I want us to make a complete micro FPV racing quadcopter, palm-sized and flown indoors through video goggles. We make small components on our own lines with our own toolroom, and the hobby shops we supply keep asking for a set that a beginner can bind to a handset and race at home or in a cold garage. Plan on 20,000 sets a year, at a factory cost of no more than $35 without the cell.

It belongs in the 80 mm class, measured diagonally from motor to motor. It has to fit a box space 110 mm square and 40 mm high, and weigh no more than 55 g ready to fly. Customers bring their own 3.7 V, 300 mAh flight cells: 17 mm wide, 36 mm long plus 3 mm of folded tabs, nominally 7 mm thick but anywhere from 6.3 to 7.3, with a two-pin 2.0 mm pitch plug. On one of those I want 4.5 minutes of hover, so about 12 W, and full thrust of at least one and a half times the craft's weight. Some people will want to carry a bigger cell, so give them a way. The picture goes out on 5.8 GHz at 25 mW and control comes in on 2.4 GHz.

It will hit walls, curtains and people. Nobody should be able to touch a blade from the side, and it should survive a 2 m drop onto a hard floor. Swapping a cell or getting at the electronics must need no tools, and a worn motor must be replaceable without soldering. Put a full set of spare propellers in the box, and a charger that runs from any USB-A port and fills the cell in under two hours. Its lead should take a 20 N tug.

## Design

**Thrust and current come first**

Mass, thrust and hover time pull against each other, so I start with a mass budget. Four motors weigh 10.2 g, the cell 8 g, and the camera with its transmitter 4.4 g. I estimate 8 g for the frame, 4.5 g for the controller and 2 g for a cover. A generous 9 g for propellers, camera mount, leads, plugs and fixings brings the craft to 46 g. The brief allows 55 g, but at 55 g I would need 82 g of thrust, so I hold myself to 46.

An 80 mm diagonal puts the motors 56.6 mm apart along each side. I choose 35 mm propellers with four blades. I estimate 19 g of thrust from each at 29,000 rpm, or 76 g in all, which is 1.65 times the weight. At the same shaft power, thrust goes with the cube root of the swept area. A 30 mm propeller on the same hub would therefore give about 68 g, or 1.48 times, and miss the target.

Brushless motors would last longer, but each needs six transistors to drive it. A brushed motor needs one on its low side, so four do the work of twenty-four. The cost aim settles it: coreless brushed motors, 7 x 16 mm, 17,000 rpm per volt and 1 ohm. At 29,000 rpm the back voltage is 1.7 V. That leaves 2 V to drive 2 A, and at 0.56 mN m per ampere the motor offers 1.1 mN m against the 0.85 that the blades take. The difference covers cell sag and lead losses. There is no reducer, and the motor's own lower bronze bush carries the 0.19 N of thrust.

In the hover each motor takes about 1 A at 2.3 V, so the four draw 4 x 2.3 / 3.7 = 2.5 A from the cell. With the video, the logic and losses I count 3.3 A, or 12 W. Over 4.5 minutes that is 0.25 Ah, 82% of a 300 mAh cell.

**One frame that guards, holds and springs**

Clip-on guards round a plate frame would add pieces and joints just where the knocks land. I make the ducts, motor sockets, controller posts and cell cradle as one moulding. Each duct has a 1 mm wall and runs from 16.5 to 25 mm above the floor, with the blades wholly inside that height. The tips clear the wall by about 0.75 mm. Above the blade tips the wall flares into a rounded lip. Three struts carry each socket. The one toward the middle stands on a beam and is 4 mm deep, with a hook for the motor's leads.

The material is polypropylene, an impact grade for cold garages. Polycarbonate would add about a third to the frame's 8 g. At 20,000 a year a mould pays, and I shape the frame so that it opens without slides: most tall faces lean along the pull, and the window edges where the halves shut on each other lean 3 degrees. That saves tool cost and cycle time.

A motor is pushed down onto a floor that sets its height. Three straight ribs are each 0.05 mm tight on the can, while the bore between them is drafted. Below the collar the socket is only three legs. A hovering motor makes 1 W in its winding (1 A squared times 1 ohm), and the windows leave its can open to the air.

**Holding a cell of uncertain thickness**

A fixed pocket for 7.3 mm would let a 6.3 mm cell rattle, and a strap is one more thing to lose. The cell slides in from the tail, under bars and a keel. Four fingers moulded with the frame press it up. Their gap is 5.7 mm as moulded, with room to open to 7.7. I estimate 2 N/mm for each finger, so a 7 mm cell is pressed with 4 x 2 x 1.3 = 10 N. For a 7.3 mm cell each finger carries 3.2 N at 7 mm from its leg. On a section 9.2 x 1 mm that is about 15 MPa. Polypropylene will creep under that, so the cell should not be stored in the craft.

A 1.2 mm wall, tied back by gussets, stops the cell's front end in a nose-first crash. The cell's middle lies 5 mm behind the rotor centre. Its 8 g balances nearly half the moment of 3 g of camera some 30 mm ahead, which leaves the centre of mass about 1 mm forward.

**Electronics between four circles**

The controller is 32 mm square with 25.5 mm hole spacing. Set square to the craft, its cut corners would come within 19.4 mm of the motor axes, and the duct lips reach 20.75, so it could not be lowered in. Turned by 45 degrees, its edges lie 24 mm from the axes and it drops through. Silicone grommets keep vibration from the gyroscope. Each sits on a 2.6 mm spigot, and the screw's head stops on the spigot, so the squeeze is always the same. Motor leads plug in from below. The video transmitter stands on top, on a header and three posts.

The camera looks up 15 degrees, so the pilot sees ahead when the craft leans forward. It slides into an ABS mount whose backrest stands against the frame's front wall. A knock on the lens goes into that wall, and the glue and two small screws are spared most of it. The lens front is also about 11 mm behind the front of the ducts, so a flat wall meets the ducts first.

The canopy is polypropylene too, 1 mm thick. Its side flaps run down two pegs and click over 0.6 mm teeth. Pulling a flap outward frees it. The notches cost two slides in its mould but save screws and a tool.

The propellers are moulded in PA6, in two hands. Three flats in the bore grip the 0.8 mm shaft.

**The charger and the bigger cell**

A linear chip gives 4.2 V at 0.25 A. A switching charger would waste less heat, but 300 / 250 = 1.2 hours plus the tail of the charge suits the brief, and the linear circuit is cheaper. Two ABS halves snap round the board. A rib and stops hold the USB shell, so the push of plugging in goes into the case. The lead's ends are overmoulded in TPE, which fuses with its TPE jacket.

For a bigger cell I pack a hook-and-loop pad, 41 x 17.5 mm, that sticks across the flat undersides of the fingers.

**Assembly and service**

Motors go in first, then the finished controller and its four screws, then the motor plugs. The camera and its mount follow, then the canopy with the aerial through its hole, and last the propellers and the cell. To change a motor, one pulls its propeller and plug, lifts its leads out of the hook and pushes the can up out of its socket.

**Check against the brief**

The model that follows has neither the tail band nor the guard plate asked for below, and its plugs' heat is unmeasured; all three hold up release, as do the charger's latches and its USB current.

- 80 mm class: met.
- Box space: met. The ducts measure 98 mm square, the soft battery lead loops a few millimetres past them, and the aerial's tip stands 35 mm high.
- Mass: 46 g by estimate against 55; to be weighed.
- Thrust 1.65 times weight, 4.5 minutes and 12 W: to be tested.
- Blades out of reach from the side: met. They stay open from above and, between the struts, from below.
- Cells of 6.3 to 7.3 mm with a 2.0 mm pitch plug: met by the fingers' travel and a Molex 51006 socket on the battery lead; the fingers' force is to be tested.
- Bigger cell: missed until it has a guard. The pad gives a way, but adhesives hold poorly on polypropylene, so its grip is to be tested. The craft then stands on the cell, because only 4.8 mm is free under the fingers. A hard landing could pierce it and start a fire, so a stiff guard plate must go under it; its fixing, weight and height have to be worked out.
- 5.8 GHz at 25 mW and 2.4 GHz control: met by the transmitter and receiver chosen.
- Binding to a handset, and racing in a cold garage: not shown. The receiver's protocol has to be matched to the handsets the shops sell, and hover time and the drop tested in the cold as well.
- 2 m drop: missed tail first, where the cell flies out; otherwise to be tested.
- No tools for cell or canopy, no soldering for a motor: met.
- Spare propellers: met, two of each hand.
- Charging from any USB-A port: missed as drawn. The plug is standard, but the charge takes 0.25 A, and USB 2.0 promises only 0.1 A to a device that does not identify itself. At 0.1 A the cell would need at least 300 / 100 = 3 hours, so the charger board needs a chip that asks the port for more. Whether ports that refuse it may be left out is a question for whoever set the brief, not yet answered.
- Charging under two hours, and the 20 N tug: to be tested.
- $35: not costed. Brushed motors, the slide-free frame, snap joints and the linear charger serve it.

Three weak spots need a cure. Nothing but friction stops the cell from leaving backward: about 6 N for a 7 mm cell and 3 N for a 6.3 mm one, so a hard tail-first hit can throw it out. In a 2 m fall its 8 g gains 0.16 J, which 6 N takes 26 mm to stop and 3 N takes 52 mm, but the last fingers let go of the cell after 19 mm. An elastic band tied to the frame, clear of the blades, must hold its tail. To stop the cell within those 19 mm without counting on friction, it has to pull with 0.16 / 0.019 = 8.4 N on average. The two small eyes on the rear web won't do for it: they lie inside the ducts, 3.4 mm under the blades, which could catch a knot or a loose end. So the band's hooks and its stiffness have to be worked out; whether it stops the cell in that fall, and what its pull does to the folded tabs, is to be tested. The battery and motor plugs run above their catalogue currents during the few minutes of a flight. Hot contacts can melt a plug or burn a hand, so both kinds must be measured over a cell flown at full throttle; if they overheat, the controller must keep full throttle to short bursts, because a lasting cap could take only 9% of the thrust before it fell below 1.5 times the weight. The charger's latches bend sharply when the case is closed: 1.5 x 1.15 x 0.4 / 4.1² is a strain of about 4%, which can whiten or crack ABS. They must be made thinner, or their barbs lower; as drawn, the case should be closed only once.

design.py (build123d, millimetres) builds the pieces and their assembly, and ends with product, the parts list, where each made piece names the folder of its shop programs. Its other words: bodies: what moves as one, the first standing still; joins: how the copies of a body hold; joints: a tree, each at 0 in the pose drawn; flexible: thin and springy; cables: drawn only; order: each copy with the way it comes from, and how far; show: about six seconds of the product at work; beside: lies by the product; in_place: wound, tied or threaded where it sits; yearly: how many are made in a year; spec: the ratings, loads, sizes and flows of such a product; drives: what moves each axis; balances: it walks, flies, swims or balances. Part 1 of 2:

FILE: design.py
"""Warlark-80: a ducted, brushed camera quadcopter with its spare propellers, USB charger and battery pad."""

from functools import cache
from math import cos, radians, sin, sqrt, tan

from build123d import *


UP = (Align.CENTER, Align.CENTER, Align.MIN)
DOWN = (Align.CENTER, Align.CENTER, Align.MAX)
AHEAD = (Align.MIN, Align.CENTER, Align.CENTER)
DRAFT = 0.6
SHUT_OFF = 3  # the lean of a window's edge, along which the two halves of a mould shut on each other

# Rotors; the nose points to -y. Name: side in x, side in y, turning (1 anticlockwise from above), angle of a blade.
WHEELBASE = 80
ARM = WHEELBASE / 2 / sqrt(2)
ROTORS = {"rear right": (-1, 1, -1, 74), "front right": (-1, -1, 1, 46), "rear left": (1, 1, 1, 79), "front left": (1, -1, -1, 85)}

# Coreless motor, size 716
MOTOR_D, MOTOR_L, MOTOR_Z = 7, 16, 2
SHAFT_D, SHAFT_OUT = 0.8, 5
CAN_WALL, CAP_H = 0.35, 0.8
TUBE_D, BUSH_D, BUSH_L, TUBE_Z = 2.2, 1.7, 1.5, 4.4
MAGNET_D, MAGNET_L = 4.8, 9.6
COIL_D, COIL_BORE, COIL_L, COIL_Z = 6, 5.2, 11.6, 3.2
COMMUTATOR_D, COMMUTATOR_Z = 1.6, 1.3
BRUSH_T, BRUSH_H, BRUSH_Z, BRUSH_POST = 0.1, 0.7, 1.7, 2.2

# Propeller
PROP_D, BLADES, PROP_Z = 35, 4, 19.7
HUB_D, HUB_H, HUB_WALL, HUB_SHOULDER = 7, 8.8, 0.9, 4.6
HUB_TIP_D, HUB_DIMPLE_D, HUB_WEB = 2.4, 1, 0.8
HUB_BOSS_D, HUB_BORE, HUB_GRIP, HUB_POCKET = 2.4, SHAFT_D + 0.06, SHAFT_D - 0.1, 5  # three crush flats grip the shaft
HUB_BORE_L = MOTOR_Z + MOTOR_L + SHAFT_OUT - PROP_Z  # the shaft's end sets the propeller's height
BLADE_T = 0.66
TRAILING = -1.95
# Along the blade; leading edge: across and height; trailing edge: height; camber
BLADE_ROWS = [(1.9, 1.8, 4, 0.5, 0.4), (4.2, 3.2, 4.5, 0.5, 0.5), (6.5, 3.8, 4.4, 0.5, 0.5), (8.8, 3.8, 3.8, 0.5, 0.5),
              (11.5, 3.3, 3.1, 0.5, 0.4), (14.5, 2.6, 2.3, 0.5, 0.3), (18, 1.8, 1.6, 0.5, 0.2)]

# Frame: ducts
DUCT_Z, FLARE_Z, LIP_Z = 16.5, 22.2, 25
THROAT_R, FLARE_R, LIP_R, DUCT_WALL = 18.1, 18.3, 20.75, 1
LIP_EDGE, LIP_BREAK = 0.7, 0.2
STRUTS, STRUT_W, STRUT_T, BEAM_W = 3, 2, 1, 1.6
SOCKET_R, COLLAR_Z, SOCKET_FLOOR = 4.5, 9.8, 0.9
LEG_W = 2.5  # at the collar; the legs narrow to 1.5 at their feet
SOCKET_BORE, SOCKET_GRIP, CRUSH_W = MOTOR_D + 0.06, MOTOR_D - 0.1, 0.9  # three straight ribs press on the can from floor to mouth
HOOK_AT, HOOK_L, HOOK_SLOT, HOOK_T = 7.4, 1.6, 1.3, 0.8
EYE_X, EYE_D, EYE_HOLE = 13, 2.8, 1.2
PEG_D, PEG_Z, PEG_X = 1.6, 19.3, 26.5
TOOTH_W, TOOTH_H, TOOTH_LAND, TOOTH_BARB = 2.8, 1.9, 0.9, 0.6  # a ramped tooth round each peg's root catches the canopy's flap
TOOTH_Z = PEG_Z - PEG_D / 2 - 0.1
# Frame: middle
RIB, RIB_Z, WEB_AT, WEB_T, BRACE_T = 1, 13.5, 21.7, 1.5, 1.3
GUSSET_Z, SEAT_Z, SEAT_R, GUSSET_R, GUSSET_FOOT_R = 24.5, 23.4, 21.3, 22.8, 23.2  # the canopy rests on a step in the gussets
WALL_L, END_WALL_Z, SIDE_WALL_Z, SHOULDER_W, SHOULDER_X = 14, 20, 21.5, 4.4, 23.2
HOLE_PITCH = 25.5
POST_AT = HOLE_PITCH / sqrt(2)
POST_D, POST_SEAT_D, POST_Z, SPIGOT_D, PILOT_D, PILOT_L = 3.2, 4.4, 17.4, 2.6, 1.1, 5.6
NOSE_BOSS_X, NOSE_BOSS_Y, NOSE_BOSS_TOP, NOSE_PILOT_L = 4.6, -20.6, 18, 3.6
CELL_W, CELL_L, CELL_T, CELL_FRONT = 17, 36, 7, -12.9  # the cell is sold apart from the set
TABS_L, TABS_T = 3, 4  # the cell's folded tabs under their tape
CRADLE_PITCH, BARS, BAR_W, BAR_T, KEEL_W = 13.5, 3, 3.5, 1.5, 2.4
RAMP_L, RAMP_H, MOUTH_W, STOP_T, STOP_GUSSET = 1.9, 1, 9, 1.2, 6.5
FINGER_W = CRADLE_PITCH - BAR_W  # at its root a finger is as wide as the window between two bars
FINGER_T, FINGER_TIP, FINGER_ROOM = 1, 1.9, 7.7  # room for a cell that has swollen by a tenth
SKID_W, SKID_L, SKID_RAMP, SKID_GAP = 1, 8.6, 5.5, 5.7  # as moulded; a cell of 6.3 to 7.7 springs the fingers open, at 2 N a millimetre each
SKID_EDGE = 0.4  # the cell bears on a narrow, rounded crest at the very tip of each finger
RAIL_X = CELL_W / 2 + 0.4
RAIL_HALF = ((BARS - 1) * CRADLE_PITCH + BAR_W) / 2
BAR_YS = [(k - (BARS - 1) / 2) * CRADLE_PITCH for k in range(BARS)]
FINGER_YS = [y + CRADLE_PITCH / 2 for y in BAR_YS[:-1]]
FINGER_Z, CELL_Z, MOUTH_Y = RIB_Z - FINGER_ROOM, RIB_Z - CELL_T, WEB_AT + WEB_T / 2 + RAMP_L

# Canopy
CANOPY_WALL, DECK_Z, DECK_EDGE, SKIRT_R, SKIRT_DRAFT = 1, 26.6, 0.5, 21.8, 1.5
NOSE_Y, NOSE_DIP, TAIL_Y = -33.6, 0.8, 31.8
WING_X, FLAP_X, FLAP_Z, NOTCH_PLAY = 23.4, 24.7, 17.2, 0.1
FLAP_SLOPE = (FLAP_X - WING_X) / (DECK_Z - FLAP_Z)
# y, height of the deck, height of the spine's crown, half width of the spine
CANOPY_ROWS = [(-35, 20.9, 22.1, 7.6), (-28, 24.4, 26, 7.8), (-21, 26.2, 28.7, 8.2), (-14, DECK_Z, 30.8, 8.5), (-7, DECK_Z, 32.1, 8.7), (0, DECK_Z, 32.6, 8.7),
               (7, DECK_Z, 32.2, 8.5), (14, DECK_Z, 30.9, 8.1), (21, 26.4, 29, 7.7), (28, 25.8, 27, 7.5), (35, 24.8, 25, 7.5)]
SPINE_CURVE = [(1, 0), (0.85, 0), (0.78, 0.45), (0.45, 1.25), (0, 1.3)]
RIM_LINE = [(-35, 19.5), (-28, 22.2), (-23, SEAT_Z), (23, SEAT_Z), (35, 23.6)]
PANEL_DEPTH, PANEL_FLOOR, PANEL_MARGIN, PANEL_BLEND, PANEL_SLOPE = 0.4, 0.8, 1.6, 7, 35
PANEL_FRONT, PANEL_BEND, PANEL_OUT, PANEL_REAR = (11.3, -5.8), (19.2, -2), (21.4, 5.8), (9, 14.8)
AERIAL_Y, AERIAL_HOLE, AERIAL_D = 14.6, 1.7, 0.7

# Camera, along its axis from the front of the lens
LENS_Y, LENS_Z, CAMERA_TILT = -36.9, 17.7, 15
LENS_D, LENS_L, GLASS_D = 10, 3.8, 4.4
THREAD_D, TURRET_D, TURRET_AT, HOLDER_AT, HOLDER_W = 7, 8.6, 4.6, 7.4, 9.2
SENSOR_AT, SENSOR_W, SENSOR_H, SENSOR_T, CAMERA_L = 11, 15, 12, 0.8, 13.4
SHIELD_W, SHIELD_H, SHIELD_DOWN = 12, 8, 1.4

# Camera mount, about the middle of the camera board's lower edge; it leans back with the camera
TRAY_W, TRAY_FRONT, TRAY_RIM, TRAY_GAP = 20, -3.6, 1.2, 13.2
MOUNT_WALL, MOUNT_H, MOUNT_HOLE, MOUNT_FILLET = 1.1, 8.6, 1.9, 0.6
MOUNT_PLAY, GLUE_LINE = 0.3, 0.03  # the camera is glued against the backrest; its play lies at the lips and the sides
SHELF_T, SHELF_END, BACKREST_Y = 1.2, -16.5, -22.42  # in the craft; the backrest bears on the frame's front wall

# Flight controller, in its own square; it lies turned by 45 degrees
BOARD, BOARD_T, BOARD_CORNER, BOARD_HOLE, BOARD_TURN = 32, 1, 2.8, 3.5, 45
GROMMET_D, GROMMET_FLANGE, GROMMET_SQUEEZE = 4.6, 1, 0.15  # each flange as fitted, and what the screw takes off it
SCREW_D, BOARD_SCREW_L, MOUNT_SCREW_L, WASHER_D, WASHER_T = 1.4, 5, 4, 4.5, 0.35
BOARD_Z = POST_Z + GROMMET_FLANGE
SPIGOT_Z = BOARD_Z + BOARD_T + GROMMET_FLANGE  # the screw's head stops here
SOCKET_OUT, SOCKET_ALONG, PIN_PITCH = 12.6, 6, 1.25  # Molex PicoBlade 53047 and 51021
MOTOR_SOCKETS = {"rear right": (-SOCKET_ALONG, SOCKET_OUT, 180), "front right": (-SOCKET_OUT, SOCKET_ALONG, 270),
                 "rear left": (SOCKET_OUT, -SOCKET_ALONG, 90), "front left": (SOCKET_ALONG, -SOCKET_OUT, 0)}
PLUG_ENDS, PLUG_T, PLUG_H, PLUG_WALL, PLUG_GRIP = 3, 3.2, 4.2, 0.4, 0.04
PLUG_IN, PLUG_OUT = 2.45, 1.5  # 5.7 high when mated
BATTERY_PADS, BATTERY_HOLE = [(12.9, 8.3), (8.3, 12.9)], 1.4
CAMERA_SOCKET_AT, CAMERA_SOCKET_TURN = (-9.65, -9.65), -45  # under the spine, behind the front screw
RX_PAD, WIRE_HOLE = (4.6, 14.2), 0.6
HEADER_AT, HEADER_PINS, HEADER_PITCH, HEADER_H, HEADER_HOLE = (-4.7, -7), 4, 1.27, 2.5, 0.65
VTX, VTX_T, VTX_PAD = 16.4, 0.8, 6.8
VTX_POSTS, VTX_POST_D, VTX_TAIL_D = [(7, 5.2), (7, -7), (-7, 5.2)], 1.6, 0.4  # with the header, one at each corner

# Battery connector: Molex 51005 plug in a 51006 socket, 2.0 mm pitch; housings without their contacts
LINK_W, LINK_T, LINK_L, LINK_PITCH, LINK_DEPTH = 6.8, 2.8, 9, 2, 5.4
LINK_BEVEL = 0.8  # the two lower corners are filled, so that the plug goes in one way up only
LINK_PLUS = -LINK_PITCH / 2  # plus lies on this side of the key in the cell's plug, the craft's socket and the charger's socket
TAIL_AT, TAIL_HEADING, TAIL_DIP, TAIL_ROLL = (-1.3, 38.7, 19.4), 133, 17, 62

# Charger, from the middle of its plug end
CHARGER_AT, CHARGER_TURN = (-5, -58.9), -6.5
CASE_L, CASE_W, CASE_H, CASE_TAIL_R, CASE_EDGE, CASE_GROOVE = 34, 16.5, 8, 3.5, 0.6, 0.2
CASE_WALL, CASE_TAIL_WALL, CASE_TAIL_ROOT, CASE_DRAFT, CASE_ROOT = 1.3, 2, 1.5, 1.5, 0.4
LABEL_AT, LABEL_L, LABEL_W, LABEL_DEPTH = 15.1, 15.5, 10, 0.2
CASE_PINS, CASE_PIN_D, CASE_PIN_PLAY, CASE_BOSS_D, CASE_POST_D = (12.8, 26.3), 1.4, 0.15, 3.2, 2.4
LATCH_Y, LATCH_W, LATCH_T, LATCH_Z, LATCH_PLAY, LATCH_SIDE = 6.5, 5.4, 1.15, 1.45, 0.1, 0.2  # four loops on the lid, beside the pins
BARB, BARB_W, BARB_Z = 0.4, 2.4, 2.7
LAMP_AT, LAMP_HOLE = (20.3, -3.9), 2.4  # the charging lamp's window in the base
USB_W, USB_T, USB_OUT, USB_IN = 12, 4.5, 12, 6  # USB Standard-A plug
USB_PINS, USB_TAIL, USB_LUG_X, USB_LUG_Y, USB_LUG_HOLE = (-3.5, -1, 1, 3.5), 3, 1.8, 5.2, 1.2
USB_PLAY, USB_RIB, USB_STOP_W, USB_STOP_H = 0.05, 1, 8, 1  # a rib round the shell's back and a stop behind it, in both halves
CHARGE_BOARD_L, CHARGE_BOARD_W, CHARGE_BOARD_T, CHARGE_BOARD_Z, CHARGE_BOARD_HOLE = 23.4, 13.4, 0.8, 2.8, 1.7
CHARGE_BOARD_HEAD, CHARGE_BOARD_WAIST = 3.7, 9.8  # narrower behind the plug, to clear the latches
CHARGE_PADS = [(20.3, 3.2), (20.3, -3.2)]
CORD_D, CORE_D = 1.8, 0.6
RELIEF_W, RELIEF_T, RELIEF_L, RELIEF_RIBS, RELIEF_TAPER = 7, 5, 5.6, 3, 7
NECK_W, NECK_T, NECK_L, COLLAR_L = 4.4, 3.4, CASE_TAIL_WALL + 0.1, 1.2
GRIP_AT, GRIP_TURN = (67.4, -0.2), 81
GRIP_W, GRIP_T, GRIP_L, GRIP_TAIL, GRIP_SUNK = 9.8, 6, 14, 7, 2.8
GRIP_STRIPPED = 8  # where the lead's jacket ends and its two cores part
TIE_AT, TIE_TURN, TIE_R, TIE_D = (57.3, -49.6), 77, 3.5, 1.3

# Hook-and-loop pad and spare propellers (x, y, angle); the tapes are plain layers
PAD_AT, PAD_TURN, PAD_L, PAD_W, PAD_CORNER, TAPE_T, PAPER_T = (64.5, 25.4), -12.5, 41, 17.5, 0.5, 1.5, 0.3
SPARES_CW = [(99.2, 18.2, 39), (83.9, -70.6, 47)]
SPARES_CCW = [(94, -10.6, 34), (87.5, -40.3, 34)]


def underside(z):
    """A level plane at z that looks down."""
    return Plane((0, 0, z), x_dir=(1, 0, 0), z_dir=(0, 0, -1))


def duct_centres(z=0):
    return [(sx * ARM, sy * ARM, z) for sx, sy, _, _ in ROTORS.values()]


# ---------------------------------------------------------------- frame

DUCT = Location((ARM, ARM, 0), (0, 0, 225))


def under_lips():
    """The ring-shaped room under each duct's lip, in which the gussets stand."""
    with BuildPart() as ring:
        with BuildSketch(Plane.XZ):
            Polygon((THROAT_R + DUCT_WALL / 2, DUCT_Z), (GUSSET_FOOT_R, DUCT_Z), (GUSSET_R, SEAT_Z), (SEAT_R, SEAT_Z), (SEAT_R - 0.1, GUSSET_Z),
                    (LIP_R - 0.4, GUSSET_Z), (FLARE_R + 0.9, FLARE_Z + 1.4), (FLARE_R + DUCT_WALL / 2, FLARE_Z), align=None)
        revolve(axis=Axis.Z)
    return [Pos(at) * ring.part for at in duct_centres()]


def socket_legs():
    """The three-armed star from which a socket's legs and floor are cut; it narrows downward, so that the windows' edges lean."""
    with BuildPart() as star:
        with BuildSketch(underside(COLLAR_Z)):
            with PolarLocations(0, STRUTS):
                Rectangle(SOCKET_R + 1, LEG_W, align=(Align.MIN, Align.CENTER))
        extrude(amount=COLLAR_Z, taper=SHUT_OFF)
    return star.part


def duct():
    """One duct about its motor's axis, with socket and struts; the deep strut points along +x."""
    lean = (FLARE_R - THROAT_R, FLARE_Z - DUCT_Z)
    reach = THROAT_R + DUCT_WALL * 0.75
    with BuildPart() as part:
        # Socket: a collar on three legs, which meet in the floor that sets the motor's height
        add(socket_legs())
        with Locations((0, 0, COLLAR_Z)):
            Cylinder(SOCKET_R + 1, DUCT_Z - COLLAR_Z, align=UP)
        Cone(SOCKET_R - DUCT_Z * tan(radians(DRAFT)), SOCKET_R, DUCT_Z, align=UP, mode=Mode.INTERSECT)
        with Locations((0, 0, DUCT_Z)):
            Cone(SOCKET_R, SOCKET_R - 0.1, STRUT_T, align=UP)
        # Ring with its flared lip
        with BuildSketch(Plane.XZ):
            with BuildLine():
                Polyline((FLARE_R, FLARE_Z), (THROAT_R, DUCT_Z), (THROAT_R + DUCT_WALL, DUCT_Z), (FLARE_R + DUCT_WALL, FLARE_Z))
                TangentArc((FLARE_R + DUCT_WALL, FLARE_Z), (LIP_R, LIP_Z - LIP_EDGE), tangent=lean)
                Polyline((LIP_R, LIP_Z - LIP_EDGE), (LIP_R, LIP_Z - LIP_BREAK), (LIP_R - LIP_BREAK, LIP_Z))
                TangentArc((FLARE_R, FLARE_Z), (LIP_R - LIP_BREAK, LIP_Z), tangent=lean)
            make_face()
        revolve(axis=Axis.Z)
        # Three flat struts; the inner one stands on a beam, with a hook for the motor's leads
        with BuildSketch(Plane.XY.offset(DUCT_Z)):
            Rectangle(reach, BEAM_W, align=(Align.MIN, Align.CENTER))
            for k in range(1, STRUTS):
                Rectangle(reach, STRUT_W, rotation=k * 360 / STRUTS, align=(Align.MIN, Align.CENTER))
        extrude(amount=STRUT_T)
        with BuildSketch(underside(DUCT_Z)):
            Rectangle(reach, BEAM_W, align=(Align.MIN, Align.CENTER))
            with Locations((HOOK_AT, 0)):
                Rectangle(HOOK_L, BEAM_W / 2 + HOOK_SLOT + HOOK_T, align=(Align.CENTER, Align.MAX))
        extrude(amount=DUCT_Z - RIB_Z, taper=1)
        add(hook_slot(), mode=Mode.SUBTRACT)
        add(motor_seat(), mode=Mode.SUBTRACT)
        Cylinder(SOCKET_BORE / 2, MOTOR_Z - SOCKET_FLOOR, align=UP, mode=Mode.SUBTRACT)
    return part.part


def motor_seat():
    """The room for a 7 mm motor can: a drafted bore with a lead-in, and on each leg a rib with drafted flanks, whose crest grips the can all the way down."""
    top = DUCT_Z + STRUT_T
    mouth = SOCKET_BORE / 2 + (top - MOTOR_Z) * tan(radians(DRAFT))
    with BuildPart() as seat:
        with Locations((0, 0, MOTOR_Z)):
            Cone(SOCKET_BORE / 2, mouth, top - MOTOR_Z, align=UP)
        with BuildSketch(*[Plane.YZ.rotated((0, 0, k * 360 / STRUTS)).offset(SOCKET_GRIP / 2) for k in range(STRUTS)]):
            crest = CRUSH_W / 2 - (top - MOTOR_Z) * tan(radians(DRAFT))
            Polygon((-CRUSH_W / 2, MOTOR_Z), (CRUSH_W / 2, MOTOR_Z), (crest, top), (-crest, top), align=None)
        extrude(amount=1, mode=Mode.SUBTRACT)
        with Locations((0, 0, top)):
            Cone(SOCKET_GRIP / 2 - 0.1, mouth + 0.2, 0.8, align=DOWN)
    return seat.part


def hook_slot():
    with BuildPart() as slot:
        with Locations((HOOK_AT, (BEAM_W + HOOK_SLOT) / 2, RIB_Z + HOOK_T)):
            Box(HOOK_L + 1, HOOK_SLOT, DUCT_Z - RIB_Z - HOOK_T, align=UP)
    return slot.part


def at_four_ducts(shape):
    """A shape given about a motor's axis, at the rear left duct and mirrored to the other three."""
    first = DUCT * shape
    rear = [first, first.mirror(Plane.YZ)]
    return rear + [one.mirror(Plane.XZ) for one in rear]


def pilot_hole(depth):
    """A cored pilot for a 1.4 mm thread-forming screw, from its mouth downward."""
    with BuildPart() as hole:
        Cone(PILOT_D / 2 - depth * tan(radians(DRAFT)), PILOT_D / 2, depth, align=DOWN)
        Cone(PILOT_D / 2 - 0.1, SCREW_D / 2 + 0.05, 0.3, align=DOWN)
    return hole.part


def finger_places():
    return [Pos(0, y, 0) for y in FINGER_YS]


def finger_flanks():
    """The wedge between the leaning front and rear edges of a pair of fingers, up to the top of the bars."""
    right = [(FINGER_W / 2 + (z - RIB_Z) * tan(radians(SHUT_OFF)), z) for z in (0, RIB_Z + BAR_T)]
    with BuildPart() as wedge:
        with BuildSketch(Plane.YZ):
            Polygon(*right, *[(-y, z) for y, z in right[::-1]], align=None)
        extrude(amount=WEB_AT, both=True)
    return wedge.part


def finger_rooms():
    """The room over a pair of fingers, to either side of the keel; it opens upward as a window between the bars, whose edges lean."""
    keel = [(KEEL_W / 2 + (RIB_Z - z) * tan(radians(SHUT_OFF)), z) for z in (RIB_Z + BAR_T, FINGER_Z)]
    with BuildPart() as rooms:
        with BuildSketch(Plane.XZ):
            Polygon(*keel, (RAIL_X - FINGER_ROOM * tan(radians(1)), FINGER_Z), (RAIL_X, RIB_Z), (RAIL_X, RIB_Z + BAR_T), align=None)
            mirror(about=Plane.YZ)
        extrude(amount=FINGER_W, both=True)
        add(finger_flanks(), mode=Mode.INTERSECT)
    return rooms.part


def finger_pair():
    """Two springs that hang from the rails and reach under the cell; a rounded skid on each tip has a long ramp toward the tail."""
    rear, top = FINGER_W / 2 - (FINGER_ROOM + FINGER_T) * tan(radians(SHUT_OFF)), RIB_Z - SKID_GAP
    front, root = rear - SKID_L, FINGER_Z - FINGER_T / 2
    with BuildPart() as skid:
        with BuildSketch(Plane.YZ.offset(FINGER_TIP)) as side:
            Polygon((front, root), (rear, root), (rear, FINGER_Z), (rear - SKID_RAMP, top), (front + 0.1, top), align=None)
            fillet(side.vertices().group_by(Axis.Y)[-1], 1)
        extrude(amount=SKID_W)
        fillet(skid.faces().filter_by(Axis.X).edges().filter_by(lambda edge: edge.center().Z > FINGER_Z), SKID_EDGE)
    with BuildPart() as pair:
        with BuildSketch(underside(RIB_Z)):
            Rectangle(2 * (RAIL_X + FINGER_T), FINGER_W)
        extrude(amount=FINGER_ROOM + FINGER_T, taper=1)
        add(finger_flanks(), mode=Mode.INTERSECT)
        add(finger_rooms(), mode=Mode.SUBTRACT)
        Box(2 * FINGER_TIP, 2 * FINGER_W, RIB_Z, align=UP, mode=Mode.SUBTRACT)
        corners = pair.edges().filter_by(Axis.Y).filter_by(lambda edge: abs(edge.center().X) > RAIL_X - 1).group_by(Axis.Z)
        fillet(corners[0], 0.5 + FINGER_T)
        fillet(pair.edges().filter_by(Axis.Y).filter_by(lambda edge: abs(edge.center().X) > RAIL_X - 1 and abs(edge.center().Z - FINGER_Z) < 0.01), 0.5)
        add([skid.part, skid.part.mirror(Plane.YZ)])
    return pair.part


def ramped_bar(front, back):
    """The section of a bar over the cell, from front to back; its lower rear edge is a ramp."""
    return [(front, RIB_Z), (back - RAMP_L, RIB_Z), (back, RIB_Z + RAMP_H), (back, RIB_Z + BAR_T), (front, RIB_Z + BAR_T)]


@cache
def make_frame():
    inner_end, mid_wall = (RAIL_X + RIB * 0.7) * sqrt(2), THROAT_R + DUCT_WALL / 2
    with BuildPart() as frame:
        # Webs from duct to duct, ribs from the ducts to the cradle, and two braces from the cradle to the front web; each rises to the lip as a gusset
        with BuildSketch(underside(GUSSET_Z)):
            with PolarLocations(WEB_AT, 4):
                Rectangle(WEB_T, ARM)
        extrude(amount=GUSSET_Z - RIB_Z, taper=DRAFT)
        with Locations(*duct_centres(RIB_Z)):
            Cone(mid_wall + 2.5, mid_wall, DUCT_Z - RIB_Z - STRUT_T, align=UP, mode=Mode.SUBTRACT)
        with BuildSketch(underside(GUSSET_Z)):
            with PolarLocations(inner_end, 4, 45):
                Rectangle(WHEELBASE / 2 - THROAT_R - inner_end, WEB_T, align=(Align.MIN, Align.CENTER))
        extrude(amount=GUSSET_Z - RIB_Z, taper=DRAFT)
        with BuildSketch(underside(GUSSET_Z)):
            with Locations((0, (WEB_AT + RAIL_HALF - BAR_W) / 2)):
                with GridLocations(2 * RAIL_X + RIB, 0, 2, 1):
                    Rectangle(BRACE_T, WEB_AT - RAIL_HALF + BAR_W)
        extrude(amount=GUSSET_Z - RIB_Z, taper=DRAFT)
        with BuildPart(mode=Mode.INTERSECT):
            Box(WHEELBASE, WHEELBASE, DUCT_Z, align=UP)
            with Locations(*duct_centres()):
                Cylinder(mid_wall, DUCT_Z, align=UP, mode=Mode.SUBTRACT)
            add(under_lips())
        add(at_four_ducts(duct()))
        # Eyes at the ends of the front and rear webs; nothing in the set is fastened to them
        with BuildSketch(underside(DUCT_Z)):
            with GridLocations(2 * EYE_X - EYE_D / 2, 2 * WEB_AT, 2, 2):
                SlotCenterToCenter(EYE_D / 2, EYE_D)
            with GridLocations(2 * EYE_X, 2 * WEB_AT, 2, 2):
                Circle(EYE_HOLE / 2, mode=Mode.SUBTRACT)
        extrude(amount=STRUT_T)
        # Cradle: two rails, ramped bars and a keel above the cell, and four sprung fingers that press it against them
        with BuildSketch(Plane.XY.offset(RIB_Z)):
            with GridLocations(2 * RAIL_X + RIB, 0, 2, 1):
                Rectangle(RIB, 2 * RAIL_HALF)
            with PolarLocations(RAIL_X + RIB / 2, 2):
                Rectangle(WEB_AT - RAIL_X - RIB / 2, RIB, align=(Align.MIN, Align.CENTER))
            with PolarLocations(RAIL_HALF - BAR_W, 2, 90):
                Rectangle(WEB_AT - RAIL_HALF + BAR_W, RIB, align=(Align.MIN, Align.CENTER))
        extrude(amount=DUCT_Z - RIB_Z)
        with Locations((0, 0, RIB_Z)):
            Box(KEEL_W, 2 * RAIL_HALF - BAR_W, BAR_T, align=UP)
        with Locations((0, BAR_YS[0], RIB_Z)):
            Box(2 * RAIL_X, BAR_W, BAR_T, align=UP)
        with BuildSketch(Plane.YZ):
            for y in BAR_YS[1:]:
                Polygon(*ramped_bar(y - BAR_W / 2, y + BAR_W / 2), align=None)
        extrude(amount=RAIL_X, both=True)
        with BuildSketch(Plane.YZ):
            Polygon(*ramped_bar(WEB_AT, MOUTH_Y), align=None)
        extrude(amount=MOUTH_W / 2, both=True)
        windows, fingers = finger_rooms(), finger_pair()
        with Locations(*finger_places()):
            add(windows, mode=Mode.SUBTRACT)
            add(fingers)
        # A wall stops the cell over its whole end; two gussets tie it to the braces
        with BuildSketch(underside(RIB_Z)):
            with Locations((0, STOP_T / 2 - CELL_FRONT)):
                Rectangle(2 * (RAIL_X + RIB), STOP_T)
            with Locations((0, (STOP_T + STOP_GUSSET) / 2 - CELL_FRONT)):
                with GridLocations(2 * RAIL_X + RIB, 0, 2, 1):
                    Rectangle(RIB, STOP_T + STOP_GUSSET)
        extrude(amount=CELL_T, taper=DRAFT)
        with BuildSketch(Plane.YZ):
            foot, toe = CELL_FRONT - STOP_T - 0.5, CELL_FRONT - STOP_T - STOP_GUSSET
            Polygon((foot, CELL_Z), (toe, RIB_Z), (toe, CELL_Z), align=None)
        extrude(amount=RAIL_X + 2 * RIB, both=True, mode=Mode.SUBTRACT)
        # Posts for the flight controller, each with a spigot through its grommet, and bosses for the camera mount
        with PolarLocations(POST_AT, 4):
            with Locations((0, 0, RIB_Z)):
                Cone(POST_D / 2, POST_SEAT_D / 2, DUCT_Z - RIB_Z, align=UP)
            with Locations((0, 0, DUCT_Z)):
                Cone(POST_SEAT_D / 2, POST_SEAT_D / 2 - 0.02, POST_Z - DUCT_Z, align=UP)
            with Locations((0, 0, POST_Z)):
                Cone(SPIGOT_D / 2, SPIGOT_D / 2 - 0.05, SPIGOT_Z - POST_Z, align=UP)
        chamfer(frame.edges().filter_by(GeomType.CIRCLE).filter_by_position(Axis.Z, SPIGOT_Z - 0.01, SPIGOT_Z + 0.01), 0.2)
        with PolarLocations(POST_AT, 4):
            add(Pos(0, 0, SPIGOT_Z) * pilot_hole(PILOT_L), mode=Mode.SUBTRACT)
        with Locations(*[(side * NOSE_BOSS_X, NOSE_BOSS_Y, RIB_Z) for side in (1, -1)]):
            Cone(POST_D / 2 - 0.1, POST_D / 2, DUCT_Z - RIB_Z, align=UP)
            with Locations((0, 0, DUCT_Z - RIB_Z)):
                Cone(POST_D / 2, POST_D / 2 - 0.05, NOSE_BOSS_TOP - DUCT_Z, align=UP)
        # Each web goes on upward as a wall between its gussets; the side walls carry the canopy's pegs
        for turn, top in ((0, SIDE_WALL_Z), (90, END_WALL_Z)):
            with BuildSketch(Plane.XY.offset(DUCT_Z)):
                with PolarLocations(WEB_AT, 2, turn):
                    Rectangle(WEB_T - 2 * (GUSSET_Z - DUCT_Z) * tan(radians(DRAFT)) - 0.02, WALL_L)
            extrude(amount=top - DUCT_Z, taper=DRAFT)
        with Locations(*[(side * NOSE_BOSS_X, NOSE_BOSS_Y, RIB_Z) for side in (1, -1)]):
            add(pilot_hole(NOSE_PILOT_L), rotation=(180, 0, 0), mode=Mode.SUBTRACT)
        with PolarLocations(0, 2):
            add(peg())
    return frame.part


def peg():
    """A peg that guides the flap down; the tooth at its root springs the flap aside and catches it, and the shoulder behind keeps it from going in."""
    tip = WING_X - CANOPY_WALL + FLAP_SLOPE * (DECK_Z - TOOTH_Z) + TOOTH_BARB
    with BuildPart() as part:
        with BuildSketch(Plane.XY.offset(PEG_Z)):
            Polygon((WEB_AT, 0), (PEG_X, 0), (PEG_X, PEG_D / 2 - 0.3), (PEG_X - 0.3, PEG_D / 2), (WEB_AT, PEG_D / 2), align=None)
        revolve(axis=Axis((0, 0, PEG_Z), (1, 0, 0)))
        with BuildSketch(Plane.XZ):
            Polygon((WEB_AT, TOOTH_Z), (tip, TOOTH_Z), (tip, TOOTH_Z + TOOTH_LAND), (SHOULDER_X + 0.1, TOOTH_Z + TOOTH_H), (WEB_AT, TOOTH_Z + TOOTH_H), align=None)
        extrude(amount=TOOTH_W / 2, both=True)
        with Locations((WEB_AT, 0, TOOTH_Z)):
            Box(SHOULDER_X - WEB_AT, SHOULDER_W, TOOTH_H, align=(Align.MIN, Align.CENTER, Align.MIN))
    return part.part


# ---------------------------------------------------------------- canopy

def canopy_body(wall):
    """Deck and spine as a solid, with the four ducts cut out; wall 0 is the outside, CANOPY_WALL the inside."""
    side, foot = FLAP_X + 2 + wall, FLAP_Z - 2 - wall
    with BuildPart() as body:
        for y, deck, crown, half in CANOPY_ROWS:
            base, width = deck - wall, half - wall / 2
            right = [(width * across, base + (crown - deck) * up) for across, up in SPINE_CURVE]
            with BuildSketch(Plane.XZ.offset(-y)):
                with BuildLine():
                    Bezier(*right, *[(-x, z) for x, z in right[-2::-1]])
                    Polyline((-width, base), (-side, base), (-side, foot), (side, foot), (side, base), (width, base))
                make_face()
        loft()
        spread = 15 * tan(radians(SKIRT_DRAFT))
        with Locations(*duct_centres(DECK_Z)):
            Cone(SKIRT_R + wall - spread, SKIRT_R + wall + spread, 30, mode=Mode.SUBTRACT)
    return body.part


def between_flaps(wall, bottom):
    """What lies between the two sloping side flaps, above the height bottom."""
    right = [(WING_X - wall + FLAP_SLOPE * (DECK_Z - z), z) for z in (bottom, DECK_Z + 10)]
    with BuildPart() as part:
        with BuildSketch(Plane.XZ):
            Polygon(*right, *[(-x, z) for x, z in right[::-1]], align=None)
        extrude(amount=CANOPY_ROWS[-1][0] - 0.5, both=True)
    return part.part


def wing_panels(z, grown=0):
    with BuildSketch(Plane.XY.offset(z)) as panels:
        with BuildLine():
            Line(PANEL_REAR, PANEL_FRONT)
            FilletPolyline(PANEL_FRONT, PANEL_BEND, PANEL_OUT, radius=PANEL_BLEND)
            RadiusArc(PANEL_OUT, PANEL_REAR, SKIRT_R + PANEL_MARGIN)
        make_face()
        fillet([corner for corner in panels.vertices() if (corner.center() - Vector(PANEL_BEND)).length > PANEL_BLEND], 0.5)
        if grown:
            offset(amount=grown)
        mirror(about=Plane.YZ)
    return panels.sketch


@cache
def canopy_outside():
    """The solid canopy with its sunk wing panels and the aerial's hole."""
    with BuildPart() as canopy:
        add(canopy_body(0))
        add(between_flaps(0, FLAP_Z), mode=Mode.INTERSECT)
        with BuildSketch():
            with BuildLine():
                nose = ThreePointArc((-7.5, NOSE_Y), (0, NOSE_Y + NOSE_DIP), (7.5, NOSE_Y))
                Polyline(nose @ 1, (ARM, NOSE_Y), (ARM, TAIL_Y), (-ARM, TAIL_Y), (-ARM, NOSE_Y), nose @ 0)
            make_face()
        extrude(amount=DECK_Z + 10, mode=Mode.INTERSECT)
        deck = canopy.faces().filter_by(GeomType.BSPLINE)
        fillet([edge for edge in (canopy.faces() - deck).edges() if edge in deck.edges()], DECK_EDGE)
        extrude(wing_panels(DECK_Z - PANEL_DEPTH), PANEL_DEPTH + 0.3, dir=(0, 0, 1), taper=-PANEL_SLOPE, mode=Mode.SUBTRACT)
        with Locations((0, AERIAL_Y, DECK_Z)):
            Cylinder(AERIAL_HOLE / 2, 10, align=UP, mode=Mode.SUBTRACT)
    return canopy.part


@cache
def canopy_room():
    """The hollow under the canopy, and all that lies below its skirts."""
    with BuildPart() as room:
        add(canopy_body(CANOPY_WALL))
        with BuildSketch(Plane.YZ):
            Polygon((RIM_LINE[-1][0], 0), *RIM_LINE[::-1], (RIM_LINE[0][0], 0), align=None)
        extrude(amount=ARM, both=True)
        add(between_flaps(CANOPY_WALL, FLAP_Z - 1), mode=Mode.INTERSECT)
        extrude(wing_panels(DECK_Z - PANEL_DEPTH - PANEL_FLOOR, 0.6), 0.8, dir=(0, 0, 1), mode=Mode.SUBTRACT)
    return room.part


def flap_notch(start, length):
    """The notch in a flap, along x: a throat that lets the peg in from below, and above it a window for the tooth."""
    with BuildPart() as notch:
        with BuildSketch(Plane.YZ.offset(start)) as outline:
            with Locations((0, TOOTH_Z - NOTCH_PLAY)):
                Rectangle(TOOTH_W + 2 * NOTCH_PLAY, TOOTH_H + 2 * NOTCH_PLAY, align=(Align.CENTER, Align.MIN))
            fillet(outline.vertices().group_by(Axis.Y)[-1], 0.3)
            throat = PEG_D / 2 + NOTCH_PLAY
            Polygon((throat + 0.4, FLAP_Z), (throat, FLAP_Z + 0.4), (throat, TOOTH_Z), (-throat, TOOTH_Z), (-throat, FLAP_Z + 0.4), (-throat - 0.4, FLAP_Z), align=None)
        extrude(amount=length)
    return notch.part


@cache
def make_canopy():
    with BuildPart() as canopy:
        add(canopy_outside())
        add(canopy_room(), mode=Mode.SUBTRACT)
        add(flap_notch(-ARM, 2 * ARM), mode=Mode.SUBTRACT)
    return canopy.part


# ---------------------------------------------------------------- propellers

def camber_line(row):
    """Trailing end, middle and leading end of a blade's section."""
    _, across, high, low, camber = row
    tail, nose = Vector(TRAILING, low), Vector(across, high)
    return tail, (tail + nose) / 2 + (nose - tail).normalized().rotate(Axis.Z, 90) * camber, nose


def blade():
    with BuildPart() as part:
        for row in BLADE_ROWS:
            arc = Edge.make_three_point_arc(*camber_line(row))
            back, face = ([arc @ t + (arc % t).rotate(Axis.Z, turn) * BLADE_T / 2 for t in (0, 0.5, 1)] for turn in (90, -90))
            with BuildSketch(Plane.YZ.offset(row[0])):
                with BuildLine():
                    ThreePointArc(*back)
                    ThreePointArc(back[2], arc @ 1 + (arc % 1) * BLADE_T / 2, face[2])
                    ThreePointArc(*face[::-1])
                    ThreePointArc(face[0], arc @ 0 - (arc % 0) * BLADE_T / 2, back[0])
                make_face()
        loft()
        Cylinder(PROP_D / 2, 2 * HUB_H, rotation=(0, 0, 180), mode=Mode.INTERSECT)
    return part.part


def hub():
    with BuildPart() as part:
        with BuildSketch(Plane.XZ):
            with BuildLine():
                waist = ThreePointArc((HUB_D / 2 - 0.1, 0), (HUB_D / 2, HUB_SHOULDER / 2), (HUB_D / 2 - 0.1, HUB_SHOULDER))
                TangentArc(waist @ 1, (HUB_TIP_D / 2, HUB_H), tangent=waist % 1)
                Polyline((HUB_TIP_D / 2, HUB_H), (0, HUB_H), (0, 0), waist @ 0)
            make_face()
        revolve(axis=Axis.Z)
    return part.part


def hub_hollow():
    """The pocket round the boss, and the blind bore with its three crush flats and its lead-in."""
    inside = HUB_D / 2 - HUB_WALL
    with BuildPart() as part:
        with BuildSketch():
            Circle(HUB_BORE / 2)
            with PolarLocations(HUB_GRIP / 2, 3):
                Rectangle(HUB_BORE, HUB_BORE, align=(Align.MIN, Align.CENTER), mode=Mode.SUBTRACT)
        extrude(amount=HUB_BORE_L)
        Cone(HUB_BORE / 2 + 0.2, HUB_GRIP / 2 - 0.05, 0.5, align=UP)
        with BuildSketch(Plane.XZ):
            Polygon((HUB_BOSS_D / 2, 0), (inside, 0), (inside - 0.1, HUB_POCKET - 0.5), (inside - 0.4, HUB_POCKET), (HUB_BOSS_D / 2 + 0.1, HUB_POCKET), align=None)
        revolve(axis=Axis.Z)
    return part.part


def hub_dimple():
    with BuildPart() as part:
        with Locations((0, 0, HUB_H)):
            Cone(HUB_DIMPLE_D / 2 - 0.05, HUB_DIMPLE_D / 2, HUB_H - HUB_BORE_L - HUB_WEB, align=DOWN)
    return part.part


@cache
def make_propeller_ccw():
    one = blade()
    with BuildPart() as propeller:
        add(hub())
        with PolarLocations(0, BLADES):
            add(one)
        add(hub_hollow(), mode=Mode.SUBTRACT)
        add(hub_dimple(), mode=Mode.SUBTRACT)
    return propeller.part


def make_propeller_cw():
    with BuildPart() as propeller:
        add(make_propeller_ccw())
        mirror(about=Plane.XZ, mode=Mode.REPLACE)
    return propeller.part


# ---------------------------------------------------------------- motor (one bought unit; z = 0 is its lower end)

def sleeve(outside, bore, length, z=0):
    with BuildPart() as part:
        with BuildSketch(Plane.XY.offset(z)):
            Circle(outside / 2)
            Circle(bore / 2, mode=Mode.SUBTRACT)
        extrude(amount=length)
    return part.part


def make_motor_can():
    r, collar = MOTOR_D / 2, MOTOR_L - 1.6
    with BuildPart() as can:
        with BuildSketch(Plane.XZ):
            Polygon((r - CAN_WALL, 0), (r, 0), (r, MOTOR_L), (TUBE_D / 2, MOTOR_L), (TUBE_D / 2, collar), (TUBE_D / 2 + CAN_WALL, collar),
                    (TUBE_D / 2 + CAN_WALL, MOTOR_L - CAN_WALL), (r - CAN_WALL, MOTOR_L - CAN_WALL), align=None)
        revolve(axis=Axis.Z)
        fillet(can.edges().filter_by(GeomType.CIRCLE).group_by(Axis.Z)[-1].sort_by(SortBy.RADIUS)[-1], 0.3)
    return can.part


def make_motor_tube():
    return sleeve(TUBE_D, BUSH_D, MOTOR_L - TUBE_Z, TUBE_Z)


def make_motor_bush():
    return sleeve(BUSH_D, SHAFT_D + 0.03, BUSH_L)


def make_motor_magnet():
    return sleeve(MAGNET_D, TUBE_D, MAGNET_L, TUBE_Z)


def make_motor_end_cap():
    with BuildPart() as cap:
        Cylinder(MOTOR_D / 2 - CAN_WALL, CAP_H, align=UP)
        with PolarLocations(0, 2):
            with Locations((BRUSH_POST, COMMUTATOR_D / 2 + BRUSH_T + 0.4, 0)):
                Box(0.8, 0.8, BRUSH_Z + BRUSH_H, align=UP)
    return cap.part


def make_motor_brush():
    with BuildPart() as brush:
        with Locations((BRUSH_POST + 0.4, COMMUTATOR_D / 2, BRUSH_Z)):
            Box(BRUSH_POST + 1.2, BRUSH_T, BRUSH_H, align=(Align.MAX, Align.MIN, Align.MIN))
    return brush.part


def make_motor_shaft():
    with BuildPart() as shaft:
        with Locations((0, 0, CAP_H)):
            Cylinder(SHAFT_D / 2, MOTOR_L + SHAFT_OUT - CAP_H, align=UP)
        chamfer(shaft.edges().filter_by(GeomType.CIRCLE), 0.12)
    return shaft.part


def make_motor_commutator():
    with BuildPart() as commutator:
        with BuildSketch(Plane.XZ):
            Polygon((SHAFT_D / 2, COMMUTATOR_Z), (COMMUTATOR_D / 2, COMMUTATOR_Z), (COMMUTATOR_D / 2, COIL_Z), (COIL_BORE / 2, COIL_Z), (COIL_BORE / 2, TUBE_Z - 0.4),
                    (COMMUTATOR_D / 2, TUBE_Z - 0.4), (COMMUTATOR_D / 2, TUBE_Z - 0.1), (SHAFT_D / 2, TUBE_Z - 0.1), align=None)
        revolve(axis=Axis.Z)
    return commutator.part


def make_motor_coil():
    return sleeve(COIL_D, COIL_BORE, COIL_L, COIL_Z)


# ---------------------------------------------------------------- camera (one bought unit; +z runs from the lens to its back, -y is up)

CAMERA = Location((0, LENS_Y, LENS_Z), (-90 - CAMERA_TILT, 0, 0))


def make_camera_lens():
    r = LENS_D / 2
    with BuildPart() as lens:
        with BuildSketch(Plane.XZ):
            Polygon((r - 0.8, 0), (r - 0.3, 0), (r, 0.3), (r, LENS_L - 0.3), (r - 0.3, LENS_L), (THREAD_D / 2, LENS_L), (THREAD_D / 2, SENSOR_AT - 1.5),
                    (1.2, SENSOR_AT - 1.5), (1.2, 2), (GLASS_D / 2, 2), (GLASS_D / 2, 1), (r - 1.7, 1), (r - 1.5, 0.7), (r - 1, 0.7), align=None)
        revolve(axis=Axis.Z)
    return lens.part


def make_camera_glass():
    with BuildPart() as glass:
        with BuildSketch(Plane.XZ):
            with BuildLine():
                Polyline((0, 0.4), (0, 2), (GLASS_D / 2, 2), (GLASS_D / 2, 1))
                TangentArc((0, 0.4), (GLASS_D / 2, 1), tangent=(1, 0))
            make_face()
        revolve(axis=Axis.Z)
    return glass.part


def make_camera_holder():
    with BuildPart() as holder:
        with BuildSketch(Plane.XY.offset(HOLDER_AT)):
            RectangleRounded(HOLDER_W, HOLDER_W, 0.5)
        extrude(amount=SENSOR_AT - HOLDER_AT)
        with Locations((0, 0, TURRET_AT)):
            Cylinder(TURRET_D / 2, HOLDER_AT - TURRET_AT, align=UP)
        Cylinder(THREAD_D / 2, SENSOR_AT, align=UP, mode=Mode.SUBTRACT)
    return holder.part


def make_camera_board():
    with BuildPart() as board:
        with BuildSketch(Plane.XY.offset(SENSOR_AT)):
            RectangleRounded(SENSOR_W, SENSOR_H, 0.6)
        extrude(amount=SENSOR_T)
        with Locations((0, 0, SENSOR_AT)):
            Box(4.6, 4.2, 0.7, align=DOWN)  # image sensor
        with Locations((SENSOR_W / 2 - 1.9, SENSOR_H / 2 - 2.6, SENSOR_AT)):
            Box(1.6, 2, 0.7, align=DOWN)  # crystal
        with Locations((0, SHIELD_DOWN, SENSOR_AT + SENSOR_T)):
            Box(SHIELD_W, SHIELD_H, CAMERA_L - SENSOR_AT - SENSOR_T, align=UP)  # shield over the video chip
    return board.part


MOUNT = Location((CAMERA * Pos(0, SENSOR_H / 2, SENSOR_AT + SENSOR_T / 2)).position, (-CAMERA_TILT, 0, 0))
SLOT_FRONT, SLOT_BACK = -SENSOR_T / 2 - MOUNT_PLAY, CAMERA_L - SENSOR_AT - SENSOR_T / 2 + GLUE_LINE
SLOT_W = SENSOR_W + MOUNT_PLAY


def in_mount(y, z):
    """Where a point of the craft's middle plane lies in the mount."""
    at = (MOUNT.inverse() * Pos(0, y, z)).position
    return at.Y, at.Z


def mount_side():
    """The mount from the side, from the foot of its front lips round by the floor, the gusset, the shelf and the backrest."""
    front, tilt = SLOT_FRONT - MOUNT_WALL, radians(CAMERA_TILT)
    corner = in_mount(BACKREST_Y, RIB_Z)
    return [(front - 0.1, -MOUNT_WALL), (SLOT_BACK + MOUNT_WALL + 0.2, -MOUNT_WALL), in_mount(SHELF_END, RIB_Z - SHELF_T), in_mount(SHELF_END - 0.5, RIB_Z),
            corner, (corner[0] - (MOUNT_H - corner[1]) * tan(tilt), MOUNT_H), (front, MOUNT_H)]


def under_shelf():
    """The hollow between the two gussets, in which the screws' heads lie."""
    foot, end = mount_side()[1:3]
    root = foot[0] - 0.1
    with BuildPart() as hollow:
        with BuildSketch(Plane.YZ):
            Polygon(foot, (end[0], foot[1]), end, (root, end[1] - (end[0] - root) * tan(radians(CAMERA_TILT))), align=None)
        extrude(amount=SLOT_W / 2, both=True)
        with BuildSketch(Plane.XY.offset(-MOUNT_WALL)):
            Rectangle(SLOT_W, 4 * end[0])
        extrude(amount=MOUNT_H + MOUNT_WALL, taper=DRAFT, mode=Mode.INTERSECT)
        fillet(hollow.edges().filter_by(lambda edge: edge.center().Z > foot[1] + 0.1 and edge.center().Y < end[0] - 0.1), MOUNT_FILLET)
    return hollow.part


@cache
def make_camera_mount():
    """The camera slides down between two lips, which hold its board's edges, and a backrest behind its shield."""
    with BuildPart() as mount:
        with BuildSketch(Plane.YZ):
            Polygon(*mount_side(), align=None)
        extrude(amount=TRAY_W, both=True)
        with BuildSketch(Plane.XY.offset(-MOUNT_WALL)):
            Rectangle(SLOT_W + 2 * MOUNT_WALL + 0.2, 2 * TRAY_W)
        extrude(amount=MOUNT_H + MOUNT_WALL, taper=DRAFT, mode=Mode.INTERSECT)
        with BuildSketch(Plane.XY.offset(-MOUNT_WALL)) as tray:
            with Locations((0, TRAY_FRONT)):
                Rectangle(TRAY_W, SLOT_BACK + MOUNT_WALL - TRAY_FRONT, align=(Align.CENTER, Align.MIN))
            fillet(tray.vertices().group_by(Axis.Y)[0], 1.5)
        extrude(amount=MOUNT_WALL + TRAY_RIM, taper=1)
        with BuildSketch():
            with Locations((0, SLOT_FRONT)):
                Rectangle(SLOT_W, SLOT_BACK - SLOT_FRONT, align=(Align.CENTER, Align.MIN))
                Rectangle(TRAY_GAP, -2 * TRAY_FRONT, align=(Align.CENTER, Align.MAX))
        extrude(amount=MOUNT_H, taper=-DRAFT, mode=Mode.SUBTRACT)
        with BuildSketch(Plane.XY.offset(MOUNT_H - 0.6)):
            with Locations((0, SLOT_FRONT)):
                Rectangle(SLOT_W, SLOT_BACK - SLOT_FRONT, align=(Align.CENTER, Align.MIN))
        extrude(amount=0.7, taper=-30, mode=Mode.SUBTRACT)  # lead-in
        with Locations((0, SLOT_FRONT - MOUNT_WALL, 0)):
            Box(TRAY_GAP, -TRAY_FRONT, MOUNT_WALL, align=(Align.CENTER, Align.MAX, Align.MAX), mode=Mode.SUBTRACT)
        add(under_shelf(), mode=Mode.SUBTRACT)
        with Locations(*[(side * NOSE_BOSS_X, *in_mount(NOSE_BOSS_Y, RIB_Z - SHELF_T / 2)) for side in (1, -1)]):
            Cylinder(MOUNT_HOLE / 2, 2 * SHELF_T, mode=Mode.SUBTRACT)
    return mount.part


# ---------------------------------------------------------------- flight controller and what stands on it

CONTROLLER = Location((0, 0, BOARD_Z), (0, 0, BOARD_TURN))
HEADER_PADS = [(HEADER_AT[0] + (k - (HEADER_PINS - 1) / 2) * HEADER_PITCH, HEADER_AT[1]) for k in range(HEADER_PINS)]
VTX_Z = BOARD_T + HEADER_H

CAMERA_SOCKET = Pos(*CAMERA_SOCKET_AT, BOARD_T) * Rot(0, 0, CAMERA_SOCKET_TURN)


def socket_place(rotor):
    """A motor's socket on the controller's underside; its +z points down."""
    u, v, turn = MOTOR_SOCKETS[rotor]
    return Pos(u, v) * Rot(0, 0, turn) * Rot(0, 180, 0)


def make_flight_controller():
    with BuildPart() as board:
        with BuildSketch() as outline:
            Rectangle(BOARD, BOARD)
            chamfer(outline.vertices(), BOARD_CORNER)
            with GridLocations(HOLE_PITCH, HOLE_PITCH, 2, 2):
                Circle(BOARD_HOLE / 2, mode=Mode.SUBTRACT)
            with Locations(*BATTERY_PADS):
                Circle(BATTERY_HOLE / 2, mode=Mode.SUBTRACT)
            with Locations(RX_PAD):
                Circle(WIRE_HOLE / 2, mode=Mode.SUBTRACT)
            with Locations(*HEADER_PADS):
                Circle(HEADER_HOLE / 2, mode=Mode.SUBTRACT)
        extrude(amount=BOARD_T)
    return board.part


def make_grommet():
    with BuildPart() as grommet:
        with Locations((0, 0, -GROMMET_SQUEEZE)):
            Cylinder(GROMMET_D / 2, 2 * (GROMMET_FLANGE + GROMMET_SQUEEZE) + BOARD_T, align=UP)
        chamfer(grommet.edges().filter_by(GeomType.CIRCLE), 0.3)
        add(sleeve(GROMMET_D + 1, BOARD_HOLE, BOARD_T, GROMMET_FLANGE), mode=Mode.SUBTRACT)
        Hole(SPIGOT_D / 2)
    return grommet.part


def screw(length, washer=0):
    """Pan-head screw for plastics, from the face under its head; washer is the diameter of a flange under the head."""
    with BuildPart() as part:
        with BuildSketch(Plane.XZ):
            Polygon((0, -length), (0.15, -length), (SCREW_D / 2, 1.1 - length), (SCREW_D / 2, 0), (1.35, 0), (1.35, 0.7), (0.95, 1.15), (0, 1.15), align=None)
        revolve(axis=Axis.Z)
        if washer:
            Cylinder(washer / 2, WASHER_T, align=UP)
        with Locations((0, 0, 1.15)):
            Box(1.5, 0.35, 0.7, align=DOWN, mode=Mode.SUBTRACT)
            Box(0.35, 1.5, 0.7, align=DOWN, mode=Mode.SUBTRACT)
    return part.part


def make_board_screw():
    return screw(BOARD_SCREW_L, WASHER_D)


def make_mount_screw():
    return screw(MOUNT_SCREW_L)


def picoblade_socket(pins):
    width = PLUG_ENDS + (pins - 1) * PIN_PITCH
    with BuildPart() as socket:
        Box(width, PLUG_T, PLUG_H, align=UP)
        with Locations((0, 0, PLUG_H)):
            Box(width - 2 * PLUG_WALL, PLUG_T - 2 * PLUG_WALL, PLUG_IN, align=DOWN, mode=Mode.SUBTRACT)
            with Locations((0, PLUG_T / 2, 0)):
                Box(1.2, 1, PLUG_IN, align=DOWN, mode=Mode.SUBTRACT)  # keyway
    return socket.part


def picoblade_plug(pins):
    width = PLUG_ENDS + (pins - 1) * PIN_PITCH
    with BuildPart() as plug:
        with Locations((0, 0, PLUG_H)):
            Box(width - 2 * PLUG_WALL + PLUG_GRIP, PLUG_T - 2 * PLUG_WALL, PLUG_IN, align=DOWN)
            Box(width, PLUG_T, PLUG_OUT, align=UP)
            with Locations((0, (PLUG_T - PLUG_WALL) / 2, 0)):
                Box(1.1, PLUG_WALL, PLUG_IN - 0.4, align=DOWN)  # key
    return plug.part


def make_motor_socket():
    return picoblade_socket(2)


def make_motor_plug():
    return picoblade_plug(2)


def make_camera_socket():
    return picoblade_socket(3)


def make_camera_plug():
    return picoblade_plug(3)


def make_transmitter_post():
    """A surface-mount terminal pin: its foot is soldered on the controller, its tail in the transmitter's board."""
    with BuildPart() as post:
        Cylinder(VTX_TAIL_D / 2, HEADER_H + VTX_T + 0.4, align=UP)
        chamfer(post.edges().group_by(Axis.Z)[-1], 0.15)
        Cylinder(VTX_POST_D / 2, HEADER_H, align=UP)
    return post.part


def make_header():
    with BuildPart() as header:
        with Locations((*HEADER_AT, BOARD_T)):
            Box(HEADER_PINS * HEADER_PITCH, 2, HEADER_H, align=UP)
        with Locations(*[(*pad, -0.6) for pad in HEADER_PADS]):
            Box(0.4, 0.4, VTX_Z + VTX_T + 1, align=UP)
    return header.part


def make_transmitter_board():
    with BuildPart() as board:
        with BuildSketch(Plane.XY.offset(VTX_Z)):
            RectangleRounded(VTX, VTX, 1)
            with Locations(*HEADER_PADS, *VTX_POSTS):
                Circle(HEADER_HOLE / 2, mode=Mode.SUBTRACT)
        extrude(amount=VTX_T)
        with Locations((3.5, -VTX / 2 + 1.8, VTX_Z + VTX_T)):
            Box(3, 2.4, 0.9, align=UP)  # channel button
            Cylinder(0.7, 1.3, align=UP)
    return board.part


def make_transmitter_shield():
    with BuildPart() as shield:
        with BuildSketch(Plane.XY.offset(VTX_Z + VTX_T)):
            with Locations((-0.3, 1.4)):
                RectangleRounded(11, 11, 0.5)
        extrude(amount=1.3)
    return shield.part


def wire(diameter, points, bend):
    with BuildPart() as part:
        with BuildLine() as path:
            FilletPolyline(*points, radius=bend)
        with BuildSketch(Plane(points[0], z_dir=Vector(points[1]) - Vector(points[0]))):
            Circle(diameter / 2)
        sweep(path=path.line)
    return part.part


def on_board(pad, z):
    """Where a pad of the controller lies in the craft."""
    return (CONTROLLER * Pos(*pad, z)).position


def make_video_aerial():
    """A quarter wave at 5.8 GHz, from the transmitter's corner out through the spine."""
    root = on_board((VTX_PAD, VTX_PAD), VTX_Z + VTX_T)
    return wire(AERIAL_D, [root, root + (0, 0, 2), (0, AERIAL_Y - 0.8, 28.8), (0.5, AERIAL_Y + 2.3, 34.6)], 3 * AERIAL_D)


def make_receiver_aerial():
    """A quarter wave at 2.4 GHz, laid under the canopy's wing."""
    root = on_board(RX_PAD, BOARD_T)
    return wire(0.5, [root, root + (0, 0, 3.4), (-15, 2, root.Z + 3.4), (-8, -10.5, root.Z + 3.4)], 2)


# ---------------------------------------------------------------- cell and its connector

TAIL = Pos(TAIL_AT) * Rot(0, 0, TAIL_HEADING) * Rot(0, TAIL_DIP, 0) * Rot(TAIL_ROLL, 0, 0)


def make_cell():
    with BuildPart() as cell:
        Box(CELL_W, CELL_L, CELL_T, align=(Align.CENTER, Align.MIN, Align.MIN))
        fillet(cell.edges().filter_by(Axis.Y), 1.2)
        chamfer(cell.faces().sort_by(Axis.Y)[0].edges(), 0.5)
        with BuildSketch(Plane.XZ.offset(-CELL_L)):
            with Locations((0, CELL_T / 2)):
                RectangleRounded(CELL_W - 1, TABS_T, 1)
        extrude(amount=-TABS_L)
    return cell.part


def link_section(grip=0):
    """The plug's section and the socket's, at the socket's floor: square above, bevelled below."""
    with BuildSketch(Plane.YZ.offset(LINK_L - LINK_DEPTH)) as section:
        Rectangle(LINK_W - 1.6 + grip, LINK_T - 0.8)
        chamfer(section.vertices().group_by(Axis.Y)[0], LINK_BEVEL)
    return section.sketch


def make_battery_socket():
    """From its back along +x; the ears beside its mouth guide the plug, and the notch between them, in the top wall only, takes its key."""
    with BuildPart() as socket:
        Box(LINK_L, LINK_W, LINK_T, align=AHEAD)
        extrude(link_section(), LINK_DEPTH, mode=Mode.SUBTRACT)
        with Locations((LINK_L - 1.6, 0, 0)):
            Box(1.6, LINK_W - 2.6, LINK_T, align=(Align.MIN, Align.CENTER, Align.MIN), mode=Mode.SUBTRACT)
    return socket.part


def make_cell_plug():
    with BuildPart() as plug:
        extrude(link_section(PLUG_GRIP), LINK_DEPTH + 1)
        chamfer(plug.faces().sort_by(Axis.X)[0].edges(), 0.3)
        with Locations((LINK_L - 1.5, 0, (LINK_T - 0.4) / 2)):
            Box(2.5, LINK_W - 2.8, 0.4, align=AHEAD)  # key and finger grip
    return plug.part


# ---------------------------------------------------------------- charger

CHARGER = Pos(CHARGER_AT) * Rot(0, 0, CHARGER_TURN)
GRIP = Pos(*GRIP_AT, GRIP_T / 2) * Rot(0, 0, GRIP_TURN)
TIE = Pos(*TIE_AT, TIE_R + TIE_D / 2) * Rot(0, 0, TIE_TURN)
SEAM_Z = CASE_H / 2


def case_side(front, back, height, tail_radius):
    """Half the case from the side, standing on the seam: drafted at the plug's end and round at the lead's."""
    lean = height * tan(radians(CASE_DRAFT))
    with BuildSketch(Plane.XZ) as side:
        Polygon((front, SEAM_Z), (back, SEAM_Z), (back - lean, SEAM_Z + height), (front + lean, SEAM_Z + height), align=None)
        fillet(side.vertices().group_by(Axis.Y)[-1].sort_by(Axis.X)[-1], tail_radius)
    return side.sketch


def case_section(half_width, height):
    """The drafted outline of half the case from its end."""
    lean = height * tan(radians(CASE_DRAFT))
    return [(-half_width, SEAM_Z), (half_width, SEAM_Z), (half_width - lean, SEAM_Z + height), (lean - half_width, SEAM_Z + height)]
